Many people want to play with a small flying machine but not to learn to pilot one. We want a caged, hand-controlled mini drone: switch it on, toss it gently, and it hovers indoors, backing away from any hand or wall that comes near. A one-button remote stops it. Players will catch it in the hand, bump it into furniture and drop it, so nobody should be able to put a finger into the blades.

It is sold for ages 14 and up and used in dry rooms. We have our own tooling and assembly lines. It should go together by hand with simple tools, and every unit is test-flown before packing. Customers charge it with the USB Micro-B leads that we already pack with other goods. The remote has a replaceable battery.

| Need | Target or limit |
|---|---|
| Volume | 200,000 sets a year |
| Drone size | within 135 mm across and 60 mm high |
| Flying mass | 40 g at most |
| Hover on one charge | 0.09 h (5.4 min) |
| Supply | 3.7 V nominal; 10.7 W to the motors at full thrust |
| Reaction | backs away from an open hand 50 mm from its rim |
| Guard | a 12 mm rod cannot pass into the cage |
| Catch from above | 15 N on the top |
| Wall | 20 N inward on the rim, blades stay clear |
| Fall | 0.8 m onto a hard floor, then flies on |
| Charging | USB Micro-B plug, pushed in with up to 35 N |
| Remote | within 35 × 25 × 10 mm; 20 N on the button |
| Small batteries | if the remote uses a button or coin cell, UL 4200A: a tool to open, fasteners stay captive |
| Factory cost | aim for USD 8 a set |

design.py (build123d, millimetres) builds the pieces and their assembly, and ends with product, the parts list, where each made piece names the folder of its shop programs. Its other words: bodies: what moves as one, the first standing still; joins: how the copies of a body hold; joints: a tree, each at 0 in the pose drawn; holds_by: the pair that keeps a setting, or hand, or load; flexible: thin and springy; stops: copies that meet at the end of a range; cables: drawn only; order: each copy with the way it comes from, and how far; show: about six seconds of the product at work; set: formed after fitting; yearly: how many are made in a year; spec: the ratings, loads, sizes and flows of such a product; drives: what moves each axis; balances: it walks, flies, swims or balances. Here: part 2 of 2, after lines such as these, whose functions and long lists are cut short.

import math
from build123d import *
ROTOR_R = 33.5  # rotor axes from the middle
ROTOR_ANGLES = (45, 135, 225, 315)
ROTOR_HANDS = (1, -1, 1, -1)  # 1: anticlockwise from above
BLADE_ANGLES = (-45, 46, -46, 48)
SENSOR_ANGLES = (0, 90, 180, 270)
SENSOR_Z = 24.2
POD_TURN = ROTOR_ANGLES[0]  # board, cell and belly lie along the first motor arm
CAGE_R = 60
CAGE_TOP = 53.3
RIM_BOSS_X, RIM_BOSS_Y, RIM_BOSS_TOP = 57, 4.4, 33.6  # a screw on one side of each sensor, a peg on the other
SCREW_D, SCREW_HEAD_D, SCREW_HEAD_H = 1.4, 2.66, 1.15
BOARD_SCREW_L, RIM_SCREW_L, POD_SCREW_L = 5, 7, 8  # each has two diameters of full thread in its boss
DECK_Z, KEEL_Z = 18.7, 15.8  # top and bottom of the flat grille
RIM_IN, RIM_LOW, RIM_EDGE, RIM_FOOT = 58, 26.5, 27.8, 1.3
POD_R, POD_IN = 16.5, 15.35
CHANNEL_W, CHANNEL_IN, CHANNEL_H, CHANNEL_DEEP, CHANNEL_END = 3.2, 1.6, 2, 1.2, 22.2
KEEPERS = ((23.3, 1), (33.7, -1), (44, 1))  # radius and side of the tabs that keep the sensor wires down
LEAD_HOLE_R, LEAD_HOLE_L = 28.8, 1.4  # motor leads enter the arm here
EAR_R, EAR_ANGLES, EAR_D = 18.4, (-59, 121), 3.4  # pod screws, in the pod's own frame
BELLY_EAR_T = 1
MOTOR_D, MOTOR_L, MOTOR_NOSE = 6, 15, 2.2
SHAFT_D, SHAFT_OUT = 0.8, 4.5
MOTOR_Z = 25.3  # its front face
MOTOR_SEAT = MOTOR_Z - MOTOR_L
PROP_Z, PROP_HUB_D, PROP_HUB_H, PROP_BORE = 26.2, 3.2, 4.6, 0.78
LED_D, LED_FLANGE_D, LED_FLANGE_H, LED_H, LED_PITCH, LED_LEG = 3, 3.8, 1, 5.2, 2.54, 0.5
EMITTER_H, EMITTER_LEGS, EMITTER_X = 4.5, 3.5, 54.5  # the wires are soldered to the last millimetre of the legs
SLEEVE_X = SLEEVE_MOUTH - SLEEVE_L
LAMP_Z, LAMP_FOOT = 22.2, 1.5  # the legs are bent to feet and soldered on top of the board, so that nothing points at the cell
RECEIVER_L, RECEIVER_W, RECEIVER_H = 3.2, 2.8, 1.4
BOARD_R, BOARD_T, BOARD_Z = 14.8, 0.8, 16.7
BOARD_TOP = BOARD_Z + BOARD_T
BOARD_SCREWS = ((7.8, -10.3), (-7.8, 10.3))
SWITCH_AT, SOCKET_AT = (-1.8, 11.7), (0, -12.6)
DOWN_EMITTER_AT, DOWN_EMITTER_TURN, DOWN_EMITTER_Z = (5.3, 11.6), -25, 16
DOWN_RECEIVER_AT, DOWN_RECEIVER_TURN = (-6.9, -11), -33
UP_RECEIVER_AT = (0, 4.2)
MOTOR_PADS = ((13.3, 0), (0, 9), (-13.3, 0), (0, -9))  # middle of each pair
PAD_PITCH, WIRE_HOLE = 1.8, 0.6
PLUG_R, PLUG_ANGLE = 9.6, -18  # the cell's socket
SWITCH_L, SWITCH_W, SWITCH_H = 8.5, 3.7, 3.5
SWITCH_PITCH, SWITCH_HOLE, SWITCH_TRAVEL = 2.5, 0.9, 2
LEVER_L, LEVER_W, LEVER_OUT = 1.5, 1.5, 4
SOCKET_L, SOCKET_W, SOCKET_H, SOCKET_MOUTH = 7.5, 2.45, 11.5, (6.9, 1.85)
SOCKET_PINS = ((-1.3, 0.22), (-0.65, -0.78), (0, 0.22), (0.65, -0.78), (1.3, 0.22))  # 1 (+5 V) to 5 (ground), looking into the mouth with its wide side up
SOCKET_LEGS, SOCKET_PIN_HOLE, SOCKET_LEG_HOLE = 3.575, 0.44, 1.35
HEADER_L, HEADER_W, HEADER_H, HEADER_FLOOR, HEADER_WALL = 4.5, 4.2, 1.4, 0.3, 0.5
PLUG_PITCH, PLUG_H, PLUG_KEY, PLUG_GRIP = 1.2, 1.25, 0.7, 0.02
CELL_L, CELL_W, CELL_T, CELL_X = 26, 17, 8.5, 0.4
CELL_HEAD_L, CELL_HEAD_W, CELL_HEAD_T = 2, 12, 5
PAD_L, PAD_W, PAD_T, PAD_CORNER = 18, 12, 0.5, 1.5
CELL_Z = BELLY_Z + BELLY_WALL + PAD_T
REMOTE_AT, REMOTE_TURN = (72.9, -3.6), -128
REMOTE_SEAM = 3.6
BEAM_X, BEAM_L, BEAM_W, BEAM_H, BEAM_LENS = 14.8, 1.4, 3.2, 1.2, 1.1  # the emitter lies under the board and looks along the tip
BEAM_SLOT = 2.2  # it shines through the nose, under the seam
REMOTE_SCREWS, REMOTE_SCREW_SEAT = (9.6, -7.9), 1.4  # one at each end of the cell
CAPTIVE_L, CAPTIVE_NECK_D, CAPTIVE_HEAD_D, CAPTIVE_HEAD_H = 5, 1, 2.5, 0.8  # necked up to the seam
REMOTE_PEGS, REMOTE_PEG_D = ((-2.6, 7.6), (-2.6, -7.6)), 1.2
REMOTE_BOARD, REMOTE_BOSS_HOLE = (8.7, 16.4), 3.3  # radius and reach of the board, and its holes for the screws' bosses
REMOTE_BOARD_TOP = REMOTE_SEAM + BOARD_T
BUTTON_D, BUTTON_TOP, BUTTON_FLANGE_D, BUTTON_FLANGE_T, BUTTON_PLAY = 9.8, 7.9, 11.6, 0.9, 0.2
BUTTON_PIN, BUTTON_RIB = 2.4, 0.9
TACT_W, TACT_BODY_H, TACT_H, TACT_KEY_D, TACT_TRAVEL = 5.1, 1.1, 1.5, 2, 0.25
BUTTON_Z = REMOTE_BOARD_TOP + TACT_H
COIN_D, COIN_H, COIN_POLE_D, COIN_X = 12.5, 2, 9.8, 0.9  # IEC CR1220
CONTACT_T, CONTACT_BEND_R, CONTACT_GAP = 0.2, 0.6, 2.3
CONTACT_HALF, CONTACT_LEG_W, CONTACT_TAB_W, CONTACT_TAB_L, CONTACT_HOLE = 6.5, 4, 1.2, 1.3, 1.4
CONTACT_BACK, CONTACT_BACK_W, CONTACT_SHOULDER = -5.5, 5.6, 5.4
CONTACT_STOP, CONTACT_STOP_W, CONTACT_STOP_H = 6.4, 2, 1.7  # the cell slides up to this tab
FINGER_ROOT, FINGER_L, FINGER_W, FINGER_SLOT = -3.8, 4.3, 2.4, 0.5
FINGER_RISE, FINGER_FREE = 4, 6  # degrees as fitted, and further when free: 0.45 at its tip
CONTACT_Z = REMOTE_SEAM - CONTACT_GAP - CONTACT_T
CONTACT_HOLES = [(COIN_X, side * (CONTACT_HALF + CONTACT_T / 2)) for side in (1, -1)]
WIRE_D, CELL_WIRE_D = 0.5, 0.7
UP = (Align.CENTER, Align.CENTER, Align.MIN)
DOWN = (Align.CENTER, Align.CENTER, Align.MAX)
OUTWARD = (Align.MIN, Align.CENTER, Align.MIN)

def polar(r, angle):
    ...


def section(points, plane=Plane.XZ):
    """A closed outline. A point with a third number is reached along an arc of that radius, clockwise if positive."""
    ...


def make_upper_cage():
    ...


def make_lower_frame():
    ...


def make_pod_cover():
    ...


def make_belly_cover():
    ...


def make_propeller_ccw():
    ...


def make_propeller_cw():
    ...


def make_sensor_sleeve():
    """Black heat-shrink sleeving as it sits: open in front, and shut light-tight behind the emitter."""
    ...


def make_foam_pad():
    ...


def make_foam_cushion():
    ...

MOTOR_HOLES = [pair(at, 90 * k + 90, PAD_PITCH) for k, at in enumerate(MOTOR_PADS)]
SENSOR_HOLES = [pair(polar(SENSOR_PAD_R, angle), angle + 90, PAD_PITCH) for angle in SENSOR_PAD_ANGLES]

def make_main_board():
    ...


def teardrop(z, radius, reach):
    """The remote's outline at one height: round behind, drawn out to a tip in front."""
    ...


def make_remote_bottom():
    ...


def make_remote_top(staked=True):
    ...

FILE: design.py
def make_remote_button():
    r, h = BUTTON_D / 2, BUTTON_TOP - BUTTON_Z
    with BuildPart() as button:
        revolve(section([(0, 0), (TACT_KEY_D / 2, 0), (BUTTON_PIN / 2, h - 1), (r - 1.05, h - 1), (r - 1, 0), (BUTTON_FLANGE_D / 2, 0), (BUTTON_FLANGE_D / 2, BUTTON_FLANGE_T), (r, BUTTON_FLANGE_T),
                         (r - 0.03, h - 0.3), (r - 0.33, h, -0.3), (0, h)]), Axis.Z)
        with Locations((0, 0, TACT_TRAVEL)), PolarLocations(0, 3):
            Box(BUTTON_D - 1.5, BUTTON_RIB, h - 0.5 - TACT_TRAVEL, align=UP)
    return button.part


def make_remote_board():
    front, back = REMOTE_SCREWS
    with BuildPart() as board:
        extrude(teardrop(0, *REMOTE_BOARD), BOARD_T, dir=(0, 0, 1))
        with BuildSketch():
            for x, y in REMOTE_PEGS:
                SlotCenterPoint((1.2 * x, 1.2 * y), (x, y), REMOTE_PEG_D + 0.2)
            SlotCenterPoint((1.2 * back, 0), (back, 0), REMOTE_BOSS_HOLE)
            with Locations((front, 0)):
                Circle(REMOTE_BOSS_HOLE / 2)
            with Locations(*CONTACT_HOLES):
                Circle(CONTACT_HOLE / 2)
        extrude(amount=BOARD_T, mode=Mode.SUBTRACT)
    return board.part


def make_remote_emitter():
    with BuildPart() as emitter:
        Box(BEAM_L, BEAM_W, BEAM_H, align=DOWN)
        with BuildSketch():
            with Locations((BEAM_L / 2, 0)):
                Ellipse(BEAM_LENS, BEAM_SLOT / 2 - 0.25)
        extrude(amount=-BEAM_H + 0.1)
    return emitter.part


def turned_up(reach, height, plane):
    """The edge view of a strip that runs out from the middle and is bent up, with its inner face at reach."""
    t, r = CONTACT_T, CONTACT_BEND_R
    return section([(0, 0), (reach - r, 0), (reach + t, r + t, -(r + t)), (reach + t, height), (reach, height), (reach, r + t), (reach - r, t, r), (0, t)], plane)


def make_cell_contact():
    """A plate under the middle of the cell, with its underside at z = 0: two legs with solder tabs, the cell's stop, and the finger in its window."""
    t, leg, shoulder = CONTACT_T, CONTACT_LEG_W / 2, CONTACT_T + CONTACT_GAP
    with BuildPart() as contact:
        side = [(CONTACT_BACK, CONTACT_BACK_W / 2), (-leg, CONTACT_SHOULDER), (leg, CONTACT_SHOULDER)]
        extrude(section(side + [(x, -y) for x, y in reversed(side)], Plane.XY), t, dir=(0, 0, 1))
        with PolarLocations(0, 2):
            add(extrude(turned_up(CONTACT_HALF, shoulder, Plane.YZ), leg, both=True, mode=Mode.PRIVATE))
        with Locations((0, 0, shoulder)), GridLocations(0, 2 * CONTACT_HALF + t, 1, 2):
            Box(CONTACT_TAB_W, t, CONTACT_TAB_L, align=UP)
        extrude(turned_up(CONTACT_STOP, CONTACT_STOP_H, Plane.XZ), CONTACT_STOP_W / 2, both=True)
        with BuildSketch() as window:
            with Locations((FINGER_ROOT - FINGER_SLOT, 0)):
                Rectangle(FINGER_L + 2 * FINGER_SLOT, FINGER_W + 2 * FINGER_SLOT, align=(Align.MIN, Align.CENTER))
                Rectangle(FINGER_SLOT, FINGER_W, align=(Align.MIN, Align.CENTER), mode=Mode.SUBTRACT)
            fillet(window.vertices().group_by(Axis.X)[0], 0.2)
        extrude(amount=t, mode=Mode.SUBTRACT)
        dx, dz = polar(FINGER_L, FINGER_RISE)
        extrude(section([(FINGER_ROOT, 0), (FINGER_ROOT + dx, dz), (FINGER_ROOT + dx, dz + t), (FINGER_ROOT, t)]), FINGER_W / 2, both=True)
    return contact.part


def make_motor_can():
    with BuildPart() as can:
        Cylinder(MOTOR_D / 2, MOTOR_L, align=DOWN)
        fillet(can.edges().group_by(Axis.Z)[-1], 0.4)
        Cylinder(MOTOR_NOSE / 2, 0.5, align=UP)  # nose of the front sleeve bearing
        with Locations((0, 0, -MOTOR_L)):
            Cylinder(MOTOR_D / 2 - 0.5, 0.4, align=UP, mode=Mode.SUBTRACT)  # the brush cap lies inside the rim
        with PolarLocations(MOTOR_D * 0.3, 3, 90):
            Cylinder(0.35, 0.6, align=DOWN, mode=Mode.SUBTRACT)
        with Locations((0, 0, 0.5)):
            Cylinder(SHAFT_D / 2 + 0.03, MOTOR_L - 1.5, align=DOWN, mode=Mode.SUBTRACT)
    return can.part


def make_motor_shaft():
    with BuildPart() as shaft:
        with Locations((0, 0, SHAFT_OUT)):
            Cylinder(SHAFT_D / 2, SHAFT_OUT + MOTOR_L - 3, align=DOWN)
        chamfer(shaft.edges().group_by(Axis.Z)[-1], 0.1)
    return shaft.part


def make_infrared_emitter():
    with BuildPart() as lamp:
        revolve(section([(0, 0), (LED_D / 2, 0), (LED_D / 2, EMITTER_H - LED_D / 2), (0, EMITTER_H, -LED_D / 2)]), Axis.Z)
        with GridLocations(LED_PITCH, 0, 2, 1):
            Box(LED_LEG, LED_LEG, EMITTER_LEGS, align=DOWN)
    return lamp.part


def make_status_lamp():
    with BuildPart() as lamp:
        revolve(section([(0, 0), (LED_FLANGE_D / 2, 0), (LED_FLANGE_D / 2, LED_FLANGE_H), (LED_D / 2, LED_FLANGE_H), (LED_D / 2, LED_H - LED_D / 2), (0, LED_H, -LED_D / 2)]), Axis.Z)
        with GridLocations(LED_PITCH, 0, 2, 1):
            Box(LED_LEG, LED_LEG, LAMP_Z - BOARD_TOP, align=DOWN)
        with Locations((0, 0, BOARD_TOP - LAMP_Z)), PolarLocations((LED_PITCH - LED_LEG) / 2, 2):
            Box(LAMP_FOOT, LED_LEG, LED_LEG, align=OUTWARD)
    return lamp.part


def make_infrared_receiver():
    with BuildPart() as receiver:
        Box(RECEIVER_L, RECEIVER_W, RECEIVER_H, align=UP)
        revolve(section([(0, RECEIVER_H), (1.1, RECEIVER_H), (0, RECEIVER_H + 1.1, -1.1)]), Axis.Z)
    return receiver.part


def make_switch_body():
    with BuildPart() as body:
        Box(SWITCH_L - 0.4, SWITCH_W - 0.4, SWITCH_H, align=UP)
        with Locations((0, 0, SWITCH_H)):
            Box(SWITCH_L, SWITCH_W, SWITCH_H - 0.8, align=DOWN)  # steel frame
            Box(LEVER_L + SWITCH_TRAVEL, LEVER_W + 0.2, 1, align=DOWN, mode=Mode.SUBTRACT)
        with GridLocations(SWITCH_PITCH, 0, 3, 1):
            Box(0.6, 0.4, BOARD_T + 0.7, align=DOWN)
    return body.part


def make_switch_lever():
    with BuildPart() as lever:
        with Locations((-SWITCH_TRAVEL / 2, 0, SWITCH_H - 0.95)):
            Box(LEVER_L, LEVER_W, LEVER_OUT + 0.95, align=UP)
    return lever.part


def make_charge_socket():
    with BuildPart() as socket:
        for (length, width), z, mode in (((SOCKET_L, SOCKET_W), 0, Mode.ADD), (SOCKET_MOUTH, SOCKET_H - 3.5, Mode.SUBTRACT)):
            x, y = length / 2, width / 2
            extrude(section([(-x, y), (-x, 0.75 - y), (0.75 - x, -y), (x - 0.75, -y), (x, 0.75 - y), (x, y)], Plane.XY.offset(z)), SOCKET_H - z, dir=(0, 0, 1), mode=mode)
        with Locations((0, 0.35, 0)):
            Box(5, 0.6, SOCKET_H - 0.8, align=UP)  # tongue
        with Locations(*SOCKET_PINS):
            Box(0.25, 0.2, BOARD_T + 0.5, align=DOWN)
        with GridLocations(2 * SOCKET_LEGS, 0, 2, 1):
            Box(0.3, 0.9, BOARD_T + 0.5, align=DOWN)
    return socket.part


def plug_outline(grip=0.0):
    """The plug seen from above, with its wires toward +x. One cut corner lets it in one way only."""
    x, y = HEADER_L / 2 - HEADER_WALL + grip, HEADER_W / 2 - HEADER_WALL + grip
    return section([(x, -y), (x, y), (PLUG_KEY - x, y), (-x, y - PLUG_KEY), (-x, -y)], Plane.XY.offset(HEADER_FLOOR))


def make_cell_socket():
    with BuildPart() as socket:
        Box(HEADER_L, HEADER_W, HEADER_H, align=UP)
        extrude(plug_outline(), HEADER_H, dir=(0, 0, 1), mode=Mode.SUBTRACT)
        with Locations((0, 0, HEADER_FLOOR + 0.2)):
            Box(HEADER_L, PLUG_PITCH + 1, HEADER_H, align=OUTWARD, mode=Mode.SUBTRACT)  # the wires leave here
    return socket.part


def make_cell_plug():
    with BuildPart() as plug:
        extrude(plug_outline(PLUG_GRIP), PLUG_H, dir=(0, 0, 1))
        chamfer(plug.edges().group_by(Axis.Z)[0], 0.15)
    return plug.part


def make_flight_cell():
    with BuildPart() as cell:
        with Locations((-CELL_HEAD_L / 2, 0, 0)):
            Box(CELL_L - CELL_HEAD_L, CELL_W, CELL_T, align=UP)
        fillet(cell.edges(), 1.5)
        with Locations((CELL_L / 2, 0, CELL_T / 2)):
            Box(CELL_HEAD_L + 1, CELL_HEAD_W, CELL_HEAD_T, align=(Align.MAX, Align.CENTER, Align.CENTER))  # protection board under tape
    return cell.part


def make_coin_cell():
    with BuildPart() as cell:
        Cylinder(COIN_D / 2, COIN_H - 0.3, align=UP)
        fillet(cell.edges().filter_by(GeomType.CIRCLE), 0.4)
        Cylinder(COIN_POLE_D / 2, COIN_H, align=UP)
    return cell.part


def make_tact_body():
    with BuildPart() as body:
        Box(TACT_W, TACT_W, TACT_BODY_H, align=UP)
        with GridLocations(TACT_W + 0.6, 3.7, 2, 2):
            Box(0.8, 0.5, 0.2, align=UP)
        with Locations((0, 0, TACT_BODY_H)):
            Cylinder(TACT_KEY_D / 2 + 0.05, 0.5 + TACT_TRAVEL, align=DOWN, mode=Mode.SUBTRACT)
    return body.part


def make_tact_key():
    with BuildPart() as key:
        with Locations((0, 0, TACT_H)):
            Cylinder(TACT_KEY_D / 2, TACT_H - TACT_BODY_H + 0.5, align=DOWN)
    return key.part


def make_screw(length):
    r = SCREW_HEAD_D / 2
    with BuildPart() as screw:
        revolve(section([(0, -length), (0.15, -length), (SCREW_D / 2, 1.1 - length), (SCREW_D / 2, 0), (r, 0), (r, 0.65), (r - 0.5, SCREW_HEAD_H, -0.5), (0, SCREW_HEAD_H)]), Axis.Z)
        with Locations((0, 0, SCREW_HEAD_H)):
            Box(1.4, 0.35, 0.6, align=DOWN, mode=Mode.SUBTRACT)
            Box(0.35, 1.4, 0.6, align=DOWN, mode=Mode.SUBTRACT)
    return screw.part


def make_captive_screw():
    r, neck, thread = CAPTIVE_HEAD_D / 2, CAPTIVE_NECK_D / 2, REMOTE_SCREW_SEAT - REMOTE_SEAM
    with BuildPart() as screw:
        revolve(section([(0, -CAPTIVE_L), (neck, -CAPTIVE_L), (SCREW_D / 2, 0.2 - CAPTIVE_L), (SCREW_D / 2, thread), (neck, thread), (neck, 0), (r, 0),
                         (r, CAPTIVE_HEAD_H - 0.4), (r - 0.4, CAPTIVE_HEAD_H, -0.4), (0, CAPTIVE_HEAD_H)]), Axis.Z)
        with Locations((0, 0, CAPTIVE_HEAD_H)), PolarLocations(0, 2, angular_range=180):
            Box(1.4, 0.35, 0.5, align=DOWN, mode=Mode.SUBTRACT)
    return screw.part


POD = Rot(0, 0, POD_TURN)
REMOTE = Pos(*REMOTE_AT, 0) * Rot(0, 0, REMOTE_TURN)
FLIP = Rot(180, 0, 0)
PLUG = POD * Rot(0, 0, PLUG_ANGLE) * Pos(PLUG_R, 0, BOARD_TOP)
ROTORS = [Pos(*polar(ROTOR_R, angle), 0) for angle in ROTOR_ANGLES]
SENSORS = [Rot(0, 0, angle) for angle in SENSOR_ANGLES]
LOOK_OUT = Location(Plane((0, 0, SENSOR_Z), x_dir=(0, 1, 0), z_dir=(1, 0, 0)))

if __name__ == "__main__":
    can, shaft, sleeve, emitter, receiver = make_motor_can(), make_motor_shaft(), make_sensor_sleeve(), make_infrared_emitter(), make_infrared_receiver()
    ccw, cw = make_propeller_ccw(), make_propeller_cw()
    short_screw, rim_screw, pod_screw, captive_screw = make_screw(BOARD_SCREW_L), make_screw(RIM_SCREW_L), make_screw(POD_SCREW_L), make_captive_screw()
    blades = [place * Pos(0, 0, PROP_Z) * Rot(0, 0, angle) for place, angle in zip(ROTORS, BLADE_ANGLES)]
    assembly = Compound(children=[
        Location() * make_lower_frame(),  # Lower frame-1
        Location() * make_upper_cage(),  # Upper cage-1
        POD * make_pod_cover(),  # Pod cover-1
        POD * make_belly_cover(),  # Belly cover-1
        *[place * Pos(0, 0, MOTOR_Z) * can for place in ROTORS],  # Motor can
        *[place * Pos(0, 0, MOTOR_Z) * shaft for place in ROTORS],  # Motor shaft
        *[place * ccw for place in blades[0::2]],  # Propeller CCW
        *[place * cw for place in blades[1::2]],  # Propeller CW
        *[place * LOOK_OUT * Pos(0, 0, SLEEVE_X) * sleeve for place in SENSORS],  # Sensor sleeve
        *[place * LOOK_OUT * Pos(0, 0, EMITTER_X) * emitter for place in SENSORS],  # Infrared emitter
        POD * Pos(*DOWN_EMITTER_AT, DOWN_EMITTER_Z) * Rot(0, 0, DOWN_EMITTER_TURN) * FLIP * emitter,  # Infrared emitter-5
        POD * Pos(0, 0, BOARD_Z) * make_main_board(),  # Main board-1
        POD * Pos(0, 0, LAMP_Z) * make_status_lamp(),  # Status lamp-1
        POD * Pos(*UP_RECEIVER_AT, BOARD_TOP) * receiver,  # Infrared receiver-1
        POD * Pos(*DOWN_RECEIVER_AT, BOARD_Z) * Rot(0, 0, DOWN_RECEIVER_TURN) * FLIP * receiver,  # Infrared receiver-2
        POD * Pos(*SWITCH_AT, BOARD_Z) * FLIP * make_switch_body(),  # Power switch body-1
        POD * Pos(*SWITCH_AT, BOARD_Z) * FLIP * make_switch_lever(),  # Power switch lever-1
        POD * Pos(*SOCKET_AT, BOARD_Z) * FLIP * make_charge_socket(),  # Charge socket-1
        PLUG * make_cell_socket(),  # Cell socket-1
        PLUG * make_cell_plug(),  # Cell plug-1
        POD * Pos(CELL_X, 0, CELL_Z) * make_flight_cell(),  # Flight cell-1
        POD * Pos(CELL_X - CELL_HEAD_L / 2, 0, CELL_Z - PAD_T) * make_foam_pad(),  # Foam pad-1
        POD * Pos(CELL_X - CELL_HEAD_L / 2, 0, CELL_Z + CELL_T) * make_foam_cushion(),  # Foam cushion-1
        *[POD * Pos(x, y, BOARD_TOP) * short_screw for x, y in BOARD_SCREWS],  # Short screw
        *[POD * Pos(*polar(EAR_R, angle), KEEL_Z - BELLY_EAR_T) * FLIP * pod_screw for angle in EAR_ANGLES],  # Pod screw
        *[place * Pos(RIM_BOSS_X, RIM_BOSS_Y, RIM_LOW) * FLIP * rim_screw for place in SENSORS],  # Rim screw
        REMOTE * make_remote_bottom(),  # Remote bottom-1
        REMOTE * make_remote_top(),  # Remote top-1
        REMOTE * Pos(0, 0, BUTTON_Z) * make_remote_button(),  # Remote button-1
        REMOTE * Pos(0, 0, REMOTE_SEAM) * make_remote_board(),  # Remote board-1
        REMOTE * Pos(0, 0, REMOTE_BOARD_TOP) * make_tact_body(),  # Tact switch body-1
        REMOTE * Pos(0, 0, REMOTE_BOARD_TOP) * make_tact_key(),  # Tact switch key-1
        REMOTE * Pos(BEAM_X, 0, REMOTE_SEAM) * make_remote_emitter(),  # Remote emitter-1
        REMOTE * Pos(COIN_X, 0, CONTACT_Z) * make_cell_contact(),  # Cell contact-1
        REMOTE * Pos(COIN_X, 0, REMOTE_SEAM - COIN_H) * make_coin_cell(),  # Coin cell-1
        *[REMOTE * Pos(x, 0, REMOTE_SCREW_SEAT) * FLIP * captive_screw for x in REMOTE_SCREWS],  # Captive screw
    ])


def spot(place, x, y, z):
    """A point of a turned frame, in the product's."""
    return [round(v, 2) for v in (place * Pos(x, y, z)).position]


def way(place, x, y, z):
    """A direction of a turned frame, in the product's."""
    return [round(v, 4) for v in ((place * Pos(x, y, z)).position - place.position).normalized()]


def wire(d, colour, *stations):
    return {"d": d, "finish": f"{colour} plastic", "through": [["frame", spot(place, *at), way(place, *along)] for place, at, along in stations]}


def motor_lead(k, side):
    """From the brush cap through the cup's inner window, up into the arm, along it and down into the board."""
    arm, y, pad = Rot(0, 0, ROTOR_ANGLES[k]), side * 0.4, MOTOR_HOLES[k][side > 0]
    colour = (("black", "white"), ("blue", "red"))[ROTOR_HANDS[k] < 0][side > 0]
    bend, up, inward, down = 3.2 * WIRE_D, (0, 0, 1), (-1, 0, 0), (0, 0, -1)
    start, high = ROTOR_R - 0.6, DECK_Z + 1.2
    return wire(WIRE_D, colour,
                (arm, (start, y, MOTOR_SEAT + 0.4), down), (arm, (start, y, MOTOR_SEAT - 0.5), down),
                (arm, ((start + LEAD_HOLE_R) / 2, y, MOTOR_SEAT - 0.5 - (start - LEAD_HOLE_R) / 2), inward),
                (arm, (LEAD_HOLE_R, y, MOTOR_SEAT - 0.5), up), (arm, (LEAD_HOLE_R, y, high - bend), up),
                (arm, (LEAD_HOLE_R - bend, y, high), inward), (arm, (POD_R + 1, y, high), inward),
                (arm, (math.hypot(*MOTOR_PADS[k]) + bend, side * PAD_PITCH / 2, high), inward),
                (POD, (*pad, high - bend), down), (POD, (*pad, BOARD_TOP), down))


def sensor_lead(k, side):
    """From an emitter's leg out of the sleeve's tail, down into the channel, under its keepers, through the cover's notch and down into the board."""
    spoke, y, pad = SENSORS[k], side * 0.3, SENSOR_HOLES[k][side > 0]
    inward, down, low = (-1, 0, 0), (0, 0, -1), DECK_Z - CHANNEL_DEEP + WIRE_D / 2 + 0.1
    leg, bend = side * LED_PITCH / 2, 4.4 * WIRE_D
    return wire(WIRE_D, "white" if side > 0 else "black",
                (spoke, (EMITTER_X - EMITTER_LEGS, leg, SENSOR_Z), inward), (spoke, (SLEEVE_X - 0.2, leg, SENSOR_Z), inward),
                (spoke, (SLEEVE_X - 0.2 - bend, (leg + y) / 2, SENSOR_Z - bend), (0, -side * 0.2, -1)), (spoke, (SLEEVE_X - 0.2 - bend, y, low + bend), down),
                (spoke, (SLEEVE_X - 0.2 - 2 * bend, y, low), inward), (spoke, (KEEPERS[1][0], y, low), inward), (spoke, (POD_R + 3, y, low), inward),
                (spoke, (POD_R - 1, y, DECK_Z + 0.5), (-1, 0, 0.4)),
                (POD, (*pad, BOARD_TOP + 1.2), down), (POD, (*pad, BOARD_TOP), down))


def cell_lead(side, colour):
    """From the far side of the cell's head along its top, up through the board's notch and into the plug."""
    x, y, z, bend = CELL_X + (CELL_L - CELL_HEAD_L) / 2 + side * 0.45, side * PLUG_PITCH / 2, CELL_Z + (CELL_T + CELL_HEAD_T + CELL_WIRE_D) / 2, 3.4 * CELL_WIRE_D
    high, inward = HEADER_FLOOR + PLUG_H / 2, (-1, 0, 0)
    return wire(CELL_WIRE_D, colour, (POD, (x, CELL_HEAD_W / 2 - 1, z), (0, -1, 0)), (POD, (x + 0.2, y - 1.2, z), (0.25, -1, 0)),
                (PLUG, (HEADER_L / 2 + bend, y, high - bend), (0, 0, 1)), (PLUG, (HEADER_L / 2, y, high), inward), (PLUG, (HEADER_L / 2 - HEADER_WALL, y, high), inward))


MOTOR = "coreless motor 6 x 15, shaft 0.8, 3.7 V, 0.58 A, 38000 rpm"
SLIDE_SWITCH = "SS12D00 miniature slide switch 1P2T, 0.5 A, handle 4 mm"
TACT_SWITCH = "tactile switch 5.1 x 5.1 x 1.5, surface mount, 3.5 N"
CAGE_COLOUR, POD_COLOUR = "#4a4a4c plastic", "#333335 plastic"
PROPELLERS = ("Propeller CCW-1", "Propeller CW-1", "Propeller CCW-2", "Propeller CW-2")
FOUR = range(1, 5)
ON_BOARD = ("Status lamp-1", "Infrared receiver-1", "Infrared receiver-2", "Infrared emitter-5", "Power switch body-1", "Charge socket-1", "Cell socket-1")
ABOVE, BELOW = [0, 0, 1], [0, 0, -1]
spin = lambda turns: {f"rotor {k}": hand * 360 * n for k, hand, n in zip(FOUR, ROTOR_HANDS, turns)}

product = {
    "name": "Caged hand-controlled mini drone with remote",
    "yearly": 200000,
    "pieces": {
        "Lower frame": {"folder": "lower_frame", "material": "PP", "finish": CAGE_COLOUR},
        "Upper cage": {"folder": "upper_cage", "material": "PP", "finish": CAGE_COLOUR},
        "Pod cover": {"folder": "pod_cover", "material": "PC", "finish": POD_COLOUR},  # smoked, and clear to infrared
        "Belly cover": {"folder": "belly_cover", "material": "ABS", "finish": POD_COLOUR},
        "Propeller CCW": {"folder": "propeller_ccw", "material": "PP", "finish": "#8c8c90 plastic"},
        "Propeller CW": {"folder": "propeller_cw", "material": "PP", "finish": "#8c8c90 plastic"},
        "Sensor sleeve": {"folder": "sensor_sleeve", "material": "PVC", "finish": "black plastic", "set": True},  # heat-shrink sleeving
        "Foam pad": {"folder": "foam_pad", "material": "foam", "finish": "black foam"},
        "Foam cushion": {"folder": "foam_cushion", "material": "foam", "finish": "black foam"},
        "Main board": {"folder": "main_board", "material": "FR4", "finish": "green"},
        "Remote bottom": {"folder": "remote_bottom", "material": "ABS", "finish": POD_COLOUR},
        "Remote top": {"folder": "remote_top", "material": "ABS", "finish": POD_COLOUR, "set": True},
        "Remote button": {"folder": "remote_button", "material": "ABS", "finish": POD_COLOUR},
        "Remote board": {"folder": "remote_board", "material": "FR4", "finish": "green"},
        "Cell contact": {"folder": "cell_contact", "material": "phosphor bronze", "finish": "nickel", "flexible": True},
        "Motor can": {"bought": MOTOR, "material": "steel, nickel plated", "finish": "nickel", "grams": 1.6},
        "Motor shaft": {"bought": MOTOR, "material": "stainless steel", "finish": "steel", "grams": 0.087},
        "Infrared emitter": {"bought": "infrared LED 3 mm without flange, 940 nm, 20 mA, 0.03 W", "material": "epoxy", "finish": "#30303a plastic", "grams": 0.09},
        "Status lamp": {"bought": "LED 3 mm, green, milky lens, 20 mA, legs formed to feet", "material": "epoxy", "finish": "white plastic", "grams": 0.1},
        "Infrared receiver": {"bought": "infrared receiver module 38 kHz, 3 V, surface mount 3.2 x 2.8", "material": "epoxy", "finish": "black plastic", "grams": 0.04},
        "Power switch body": {"bought": SLIDE_SWITCH, "material": "zinc steel", "finish": "zinc steel", "grams": 0.24},
        "Power switch lever": {"bought": SLIDE_SWITCH, "material": "pom", "finish": "black plastic", "grams": 0.04},
        "Charge socket": {"bought": "USB Micro-B socket, upright, 11.5 high, through-hole, 5 V", "material": "stainless steel", "finish": "nickel", "grams": 0.45},
        "Flight cell": {"bought": "lithium polymer pouch cell 851726, 3.7 V, 230 mAh, 20 C, with protection board and thermistor", "material": "foil pouch, lithium polymer", "finish": "silver foil", "grams": 7},  # the thermistor acts on that board: two leads
        "Cell socket": {"bought": "wire-to-board header, 2 poles, 1.2 pitch, keyed, surface mount, 3 A", "material": "lcp", "finish": "black plastic", "grams": 0.03},
        "Cell plug": {"bought": "wire-to-board crimp plug, 2 poles, 1.2 pitch, keyed, 3 A", "material": "lcp", "finish": "white plastic", "grams": 0.03},  # comes on the cell's leads
        "Remote emitter": {"bought": "infrared LED, side-looking with lens, surface mount 3.2 x 2.5 x 1.2, 940 nm, 20 mA, 0.03 W", "material": "epoxy", "finish": "#30303a plastic", "grams": 0.01},
        "Coin cell": {"bought": "lithium coin cell CR1220, 3 V, 0.038 Ah", "material": "nickel steel can with filling", "finish": "steel", "grams": 0.8},
        "Tact switch body": {"bought": TACT_SWITCH, "material": "pa6", "finish": "steel", "grams": 0.07},
        "Tact switch key": {"bought": TACT_SWITCH, "material": "brass", "finish": "brass", "grams": 0.02},
        "Short screw": {"bought": f"TAPPING {SCREW_D}x{BOARD_SCREW_L}"},
        "Rim screw": {"bought": f"TAPPING {SCREW_D}x{RIM_SCREW_L}", "finish": "blackened steel"},
        "Pod screw": {"bought": f"TAPPING {SCREW_D}x{POD_SCREW_L}"},
        "Captive screw": {"bought": f"captive thread-forming screw for battery covers {SCREW_D} x {CAPTIVE_L}, necked, cross recess", "material": "zinc steel", "finish": "zinc steel",
                          "threads": [{"male": True, "d": SCREW_D, "pitch": -0.45, "from": [0, 0, REMOTE_SCREW_SEAT - REMOTE_SEAM], "to": [0, 0, -CAPTIVE_L]}]},
    },
    "bodies": {
        "frame": ["Lower frame-1"],
        **{f"rotor {k}": [f"Motor shaft-{k}", prop] for k, prop in zip(FOUR, PROPELLERS)},
        "switch lever": ["Power switch lever-1"],
        "button": ["Tact switch key-1", "Remote button-1"],  # the button lies loose on the key, with play above its flange
    },
    "joins": [
        *[[f"Motor can-{k}", "Lower frame-1", "press"] for k in FOUR],
        *[[prop, f"Motor shaft-{k}", "press"] for k, prop in zip(FOUR, PROPELLERS)],
        *[[f"Sensor sleeve-{k}", "Lower frame-1", "press"] for k in FOUR],
        *[[f"Infrared emitter-{k}", f"Sensor sleeve-{k}", "glue"] for k in FOUR],  # the sleeving's hot-melt lining
        *[[part, "Main board-1", "solder"] for part in ON_BOARD],
        ["Cell plug-1", "Cell socket-1", "press"],
        ["Foam pad-1", "Belly cover-1", "glue"],  # the foam's own adhesive, here and on the cushion; the cell is only squeezed between the two
        ["Foam cushion-1", "Main board-1", "glue"],
        ["Tact switch body-1", "Remote board-1", "solder"],
        ["Remote emitter-1", "Remote board-1", "solder"],
        ["Cell contact-1", "Remote board-1", "solder"],
        ["Remote top-1", "Remote board-1", "stake"],
    ],
    "joints": [
        *[{"name": f"rotor {k}", "type": "hinge", "on": "frame", "moves": f"rotor {k}", "at": spot(place, 0, 0, MOTOR_Z), "axis": ABOVE} for k, place in zip(FOUR, ROTORS)],
        {"name": "power", "type": "slide", "on": "frame", "moves": "switch lever", "at": spot(POD, *SWITCH_AT, BOARD_Z - SWITCH_H), "axis": way(POD, 1, 0, 0), "range": [0, SWITCH_TRAVEL],
         "holds_by": ["Power switch lever-1", "Power switch body-1"]},
        {"name": "button", "type": "slide", "on": "frame", "moves": "button", "at": spot(REMOTE, 0, 0, BUTTON_Z), "axis": BELOW, "range": [0, TACT_TRAVEL], "holds_by": "hand"},  # the switch's dome springs it back
    ],
    "stops": [
        {"joint": "power", "at": 0, "between": ["Power switch lever-1", "Power switch body-1"]},
        {"joint": "power", "at": SWITCH_TRAVEL, "between": ["Power switch lever-1", "Power switch body-1"]},
        {"joint": "button", "at": TACT_TRAVEL, "between": ["Tact switch key-1", "Tact switch body-1"]},
    ],
    # Direct drive. Hovering: 23000 rpm, 0.4 mN m and 0.48 A each. Full thrust, in bursts: 29000 rpm, 0.62 mN m, 0.72 A and 14.5 g each.
    "drives": [{"joint": f"rotor {k}", "by": [f"Motor can-{k}", f"Motor shaft-{k}"], "rated": 0.00045, "peak": 0.001, "speed": 29000 * 6, "brake": False} for k in FOUR],
    "balances": True,
    # Rails: VBAT, 3.7 V and 2.9 A at full thrust, from the flight cell (4.6 A) by its red and black leads and keyed plug to J1 (3 A).
    #        VSW, 3.7 V and 0.1 A, from VBAT through the slide switch SW1, which carries no motor current; +3V0, 0.1 A, from VSW or VBUS through a diode each and the regulator U4.
    #        VBUS, 5 V and 0.25 A, from pin 1 of the charge socket J2 to the charger U5. It wakes U1 with SW1 on or off: D11 is red while the cell charges, D5 green when it is full.
    # Motors 1 to 4: between VBAT and the MOSFETs Q1 to Q4 (5.7 A each), by two leads through each arm to the pads M1 to M4.
    # Rim emitters 1 to 4: 12 mA each from an output of the controller U1, by two wires along each channel spoke to the pads D7 to D10.
    # On the board: downward emitter D6, lamps D5 and D11, receivers U6 and U7, inertial sensor U2, pressure sensor U3.
    # Stop: SW1 takes the logic supply away and the gate pull-downs shut all four MOSFETs; a hit, the remote's button or a charging lead in J2 does it through U1.
    # Remote: 3 V and 20 mA in pulses, from the coin cell through its bridge contact and the board's pad.
    "cables": [
        *[motor_lead(k, side) for k in range(4) for side in (1, -1)],
        *[sensor_lead(k, side) for k in range(4) for side in (1, -1)],
        cell_lead(-1, "red"),
        cell_lead(1, "black"),
    ],

    # Motors and sensors come with their leads on. These are soldered to the board before the cell is plugged in; the steps leave the leads out
    "order": [
        {"put": ["Lower frame-1"]},
        *[{"put": [f"Motor can-{k}", f"Motor shaft-{k}"], "from": ABOVE, "travel": 25} for k in FOUR],
        *[step for k, place in zip(FOUR, SENSORS) for step in (
            {"group": f"sensor {k}", "steps": [{"put": [f"Infrared emitter-{k}"]}, {"put": [f"Sensor sleeve-{k}"], "from": way(place, 1, 0, 0), "travel": 12}]},
            {"put": [f"@sensor {k}"], "from": way(place, 1, 0, 0), "travel": 12},
        )],
        {"group": "electronics", "steps": [
            {"put": ["Main board-1"]},
            {"put": ["Infrared receiver-1", "Status lamp-1", "Cell socket-1"], "from": ABOVE, "travel": 10},
            {"put": ["Infrared receiver-2", "Infrared emitter-5", "Charge socket-1"], "from": BELOW, "travel": 10},
            {"put": ["Power switch body-1", "Power switch lever-1"], "from": BELOW, "travel": 10},
        ]},
        {"put": ["@electronics"], "from": ABOVE, "travel": 25},
        {"put": ["Short screw-1", "Short screw-2"], "from": ABOVE, "travel": 20},
        {"put": ["Foam cushion-1"], "from": BELOW, "travel": 20},
        {"put": ["Flight cell-1"], "from": BELOW, "travel": 20},
        {"put": ["Cell plug-1"], "from": ABOVE, "travel": 5},  # passed up through the board's notch
        {"put": ["Pod cover-1"], "from": ABOVE, "travel": 20},
        {"group": "belly", "steps": [{"put": ["Belly cover-1"]}, {"put": ["Foam pad-1"], "from": ABOVE, "travel": 15}]},
        {"put": ["@belly"], "from": BELOW, "travel": 20},
        {"put": ["Pod screw-1", "Pod screw-2"], "from": BELOW, "travel": 25},
        {"put": list(PROPELLERS), "from": ABOVE, "travel": 10},
        {"put": ["Upper cage-1"], "from": ABOVE, "travel": 15},
        {"put": [f"Rim screw-{k}" for k in FOUR], "from": BELOW, "travel": 35},
        {"group": "remote board", "steps": [
            {"put": ["Remote board-1"]},
            {"put": ["Tact switch body-1", "Tact switch key-1"], "from": ABOVE, "travel": 5},
            {"put": ["Cell contact-1", "Remote emitter-1"], "from": BELOW, "travel": 6},
        ]},
        {"group": "remote", "steps": [
            {"put": ["Remote top-1"]},
            {"put": ["Remote button-1"], "from": BELOW, "travel": 10},
            {"put": ["@remote board"], "from": BELOW, "travel": 10},
            {"put": ["Coin cell-1"], "from": way(REMOTE, -1, 0, 0), "travel": 20},
            {"put": ["Remote bottom-1"], "from": BELOW, "travel": 10},
            {"put": ["Captive screw-1", "Captive screw-2"], "from": BELOW, "travel": 10},
        ]},
        {"put": ["@remote"], "from": [1, 0, 0], "travel": 20},
    ],
    "show": [
        {"move": {"power": SWITCH_TRAVEL}, "seconds": 0.5},
        {"light": True, "seconds": 0.4},
        {"move": {"button": TACT_TRAVEL}, "seconds": 0.3},
        {"move": {"button": 0, **spin((1, 1, 1, 1))}, "seconds": 1},
        {"move": spin((7, 7, 7, 7)), "seconds": 2, "steady": True},
        {"move": spin((15, 12, 12, 15)), "seconds": 2, "steady": True},
    ],
    "spec": {"grams": 38, "volts": 3.7, "watts": 10.7, "run_hours": 0.09, "loads": [
        {"on": "Upper cage-1", "newtons": 15, "way": BELOW, "at": [0, 0, CAGE_TOP]},  # a hand that catches it from above
        {"on": "Lower frame-1", "newtons": 20, "way": way(POD, -1, 0, 0), "at": spot(POD, CAGE_R, 0, RIM_EDGE)},  # a wall, met at 1.5 m/s
        {"on": "Charge socket-1", "newtons": 35, "way": ABOVE, "at": spot(POD, *SOCKET_AT, BOARD_Z - SOCKET_H)},  # USB Micro-B's greatest plugging force
        {"on": "Remote button-1", "newtons": 20, "way": BELOW, "at": spot(REMOTE, 0, 0, BUTTON_TOP)},
    ]},
}
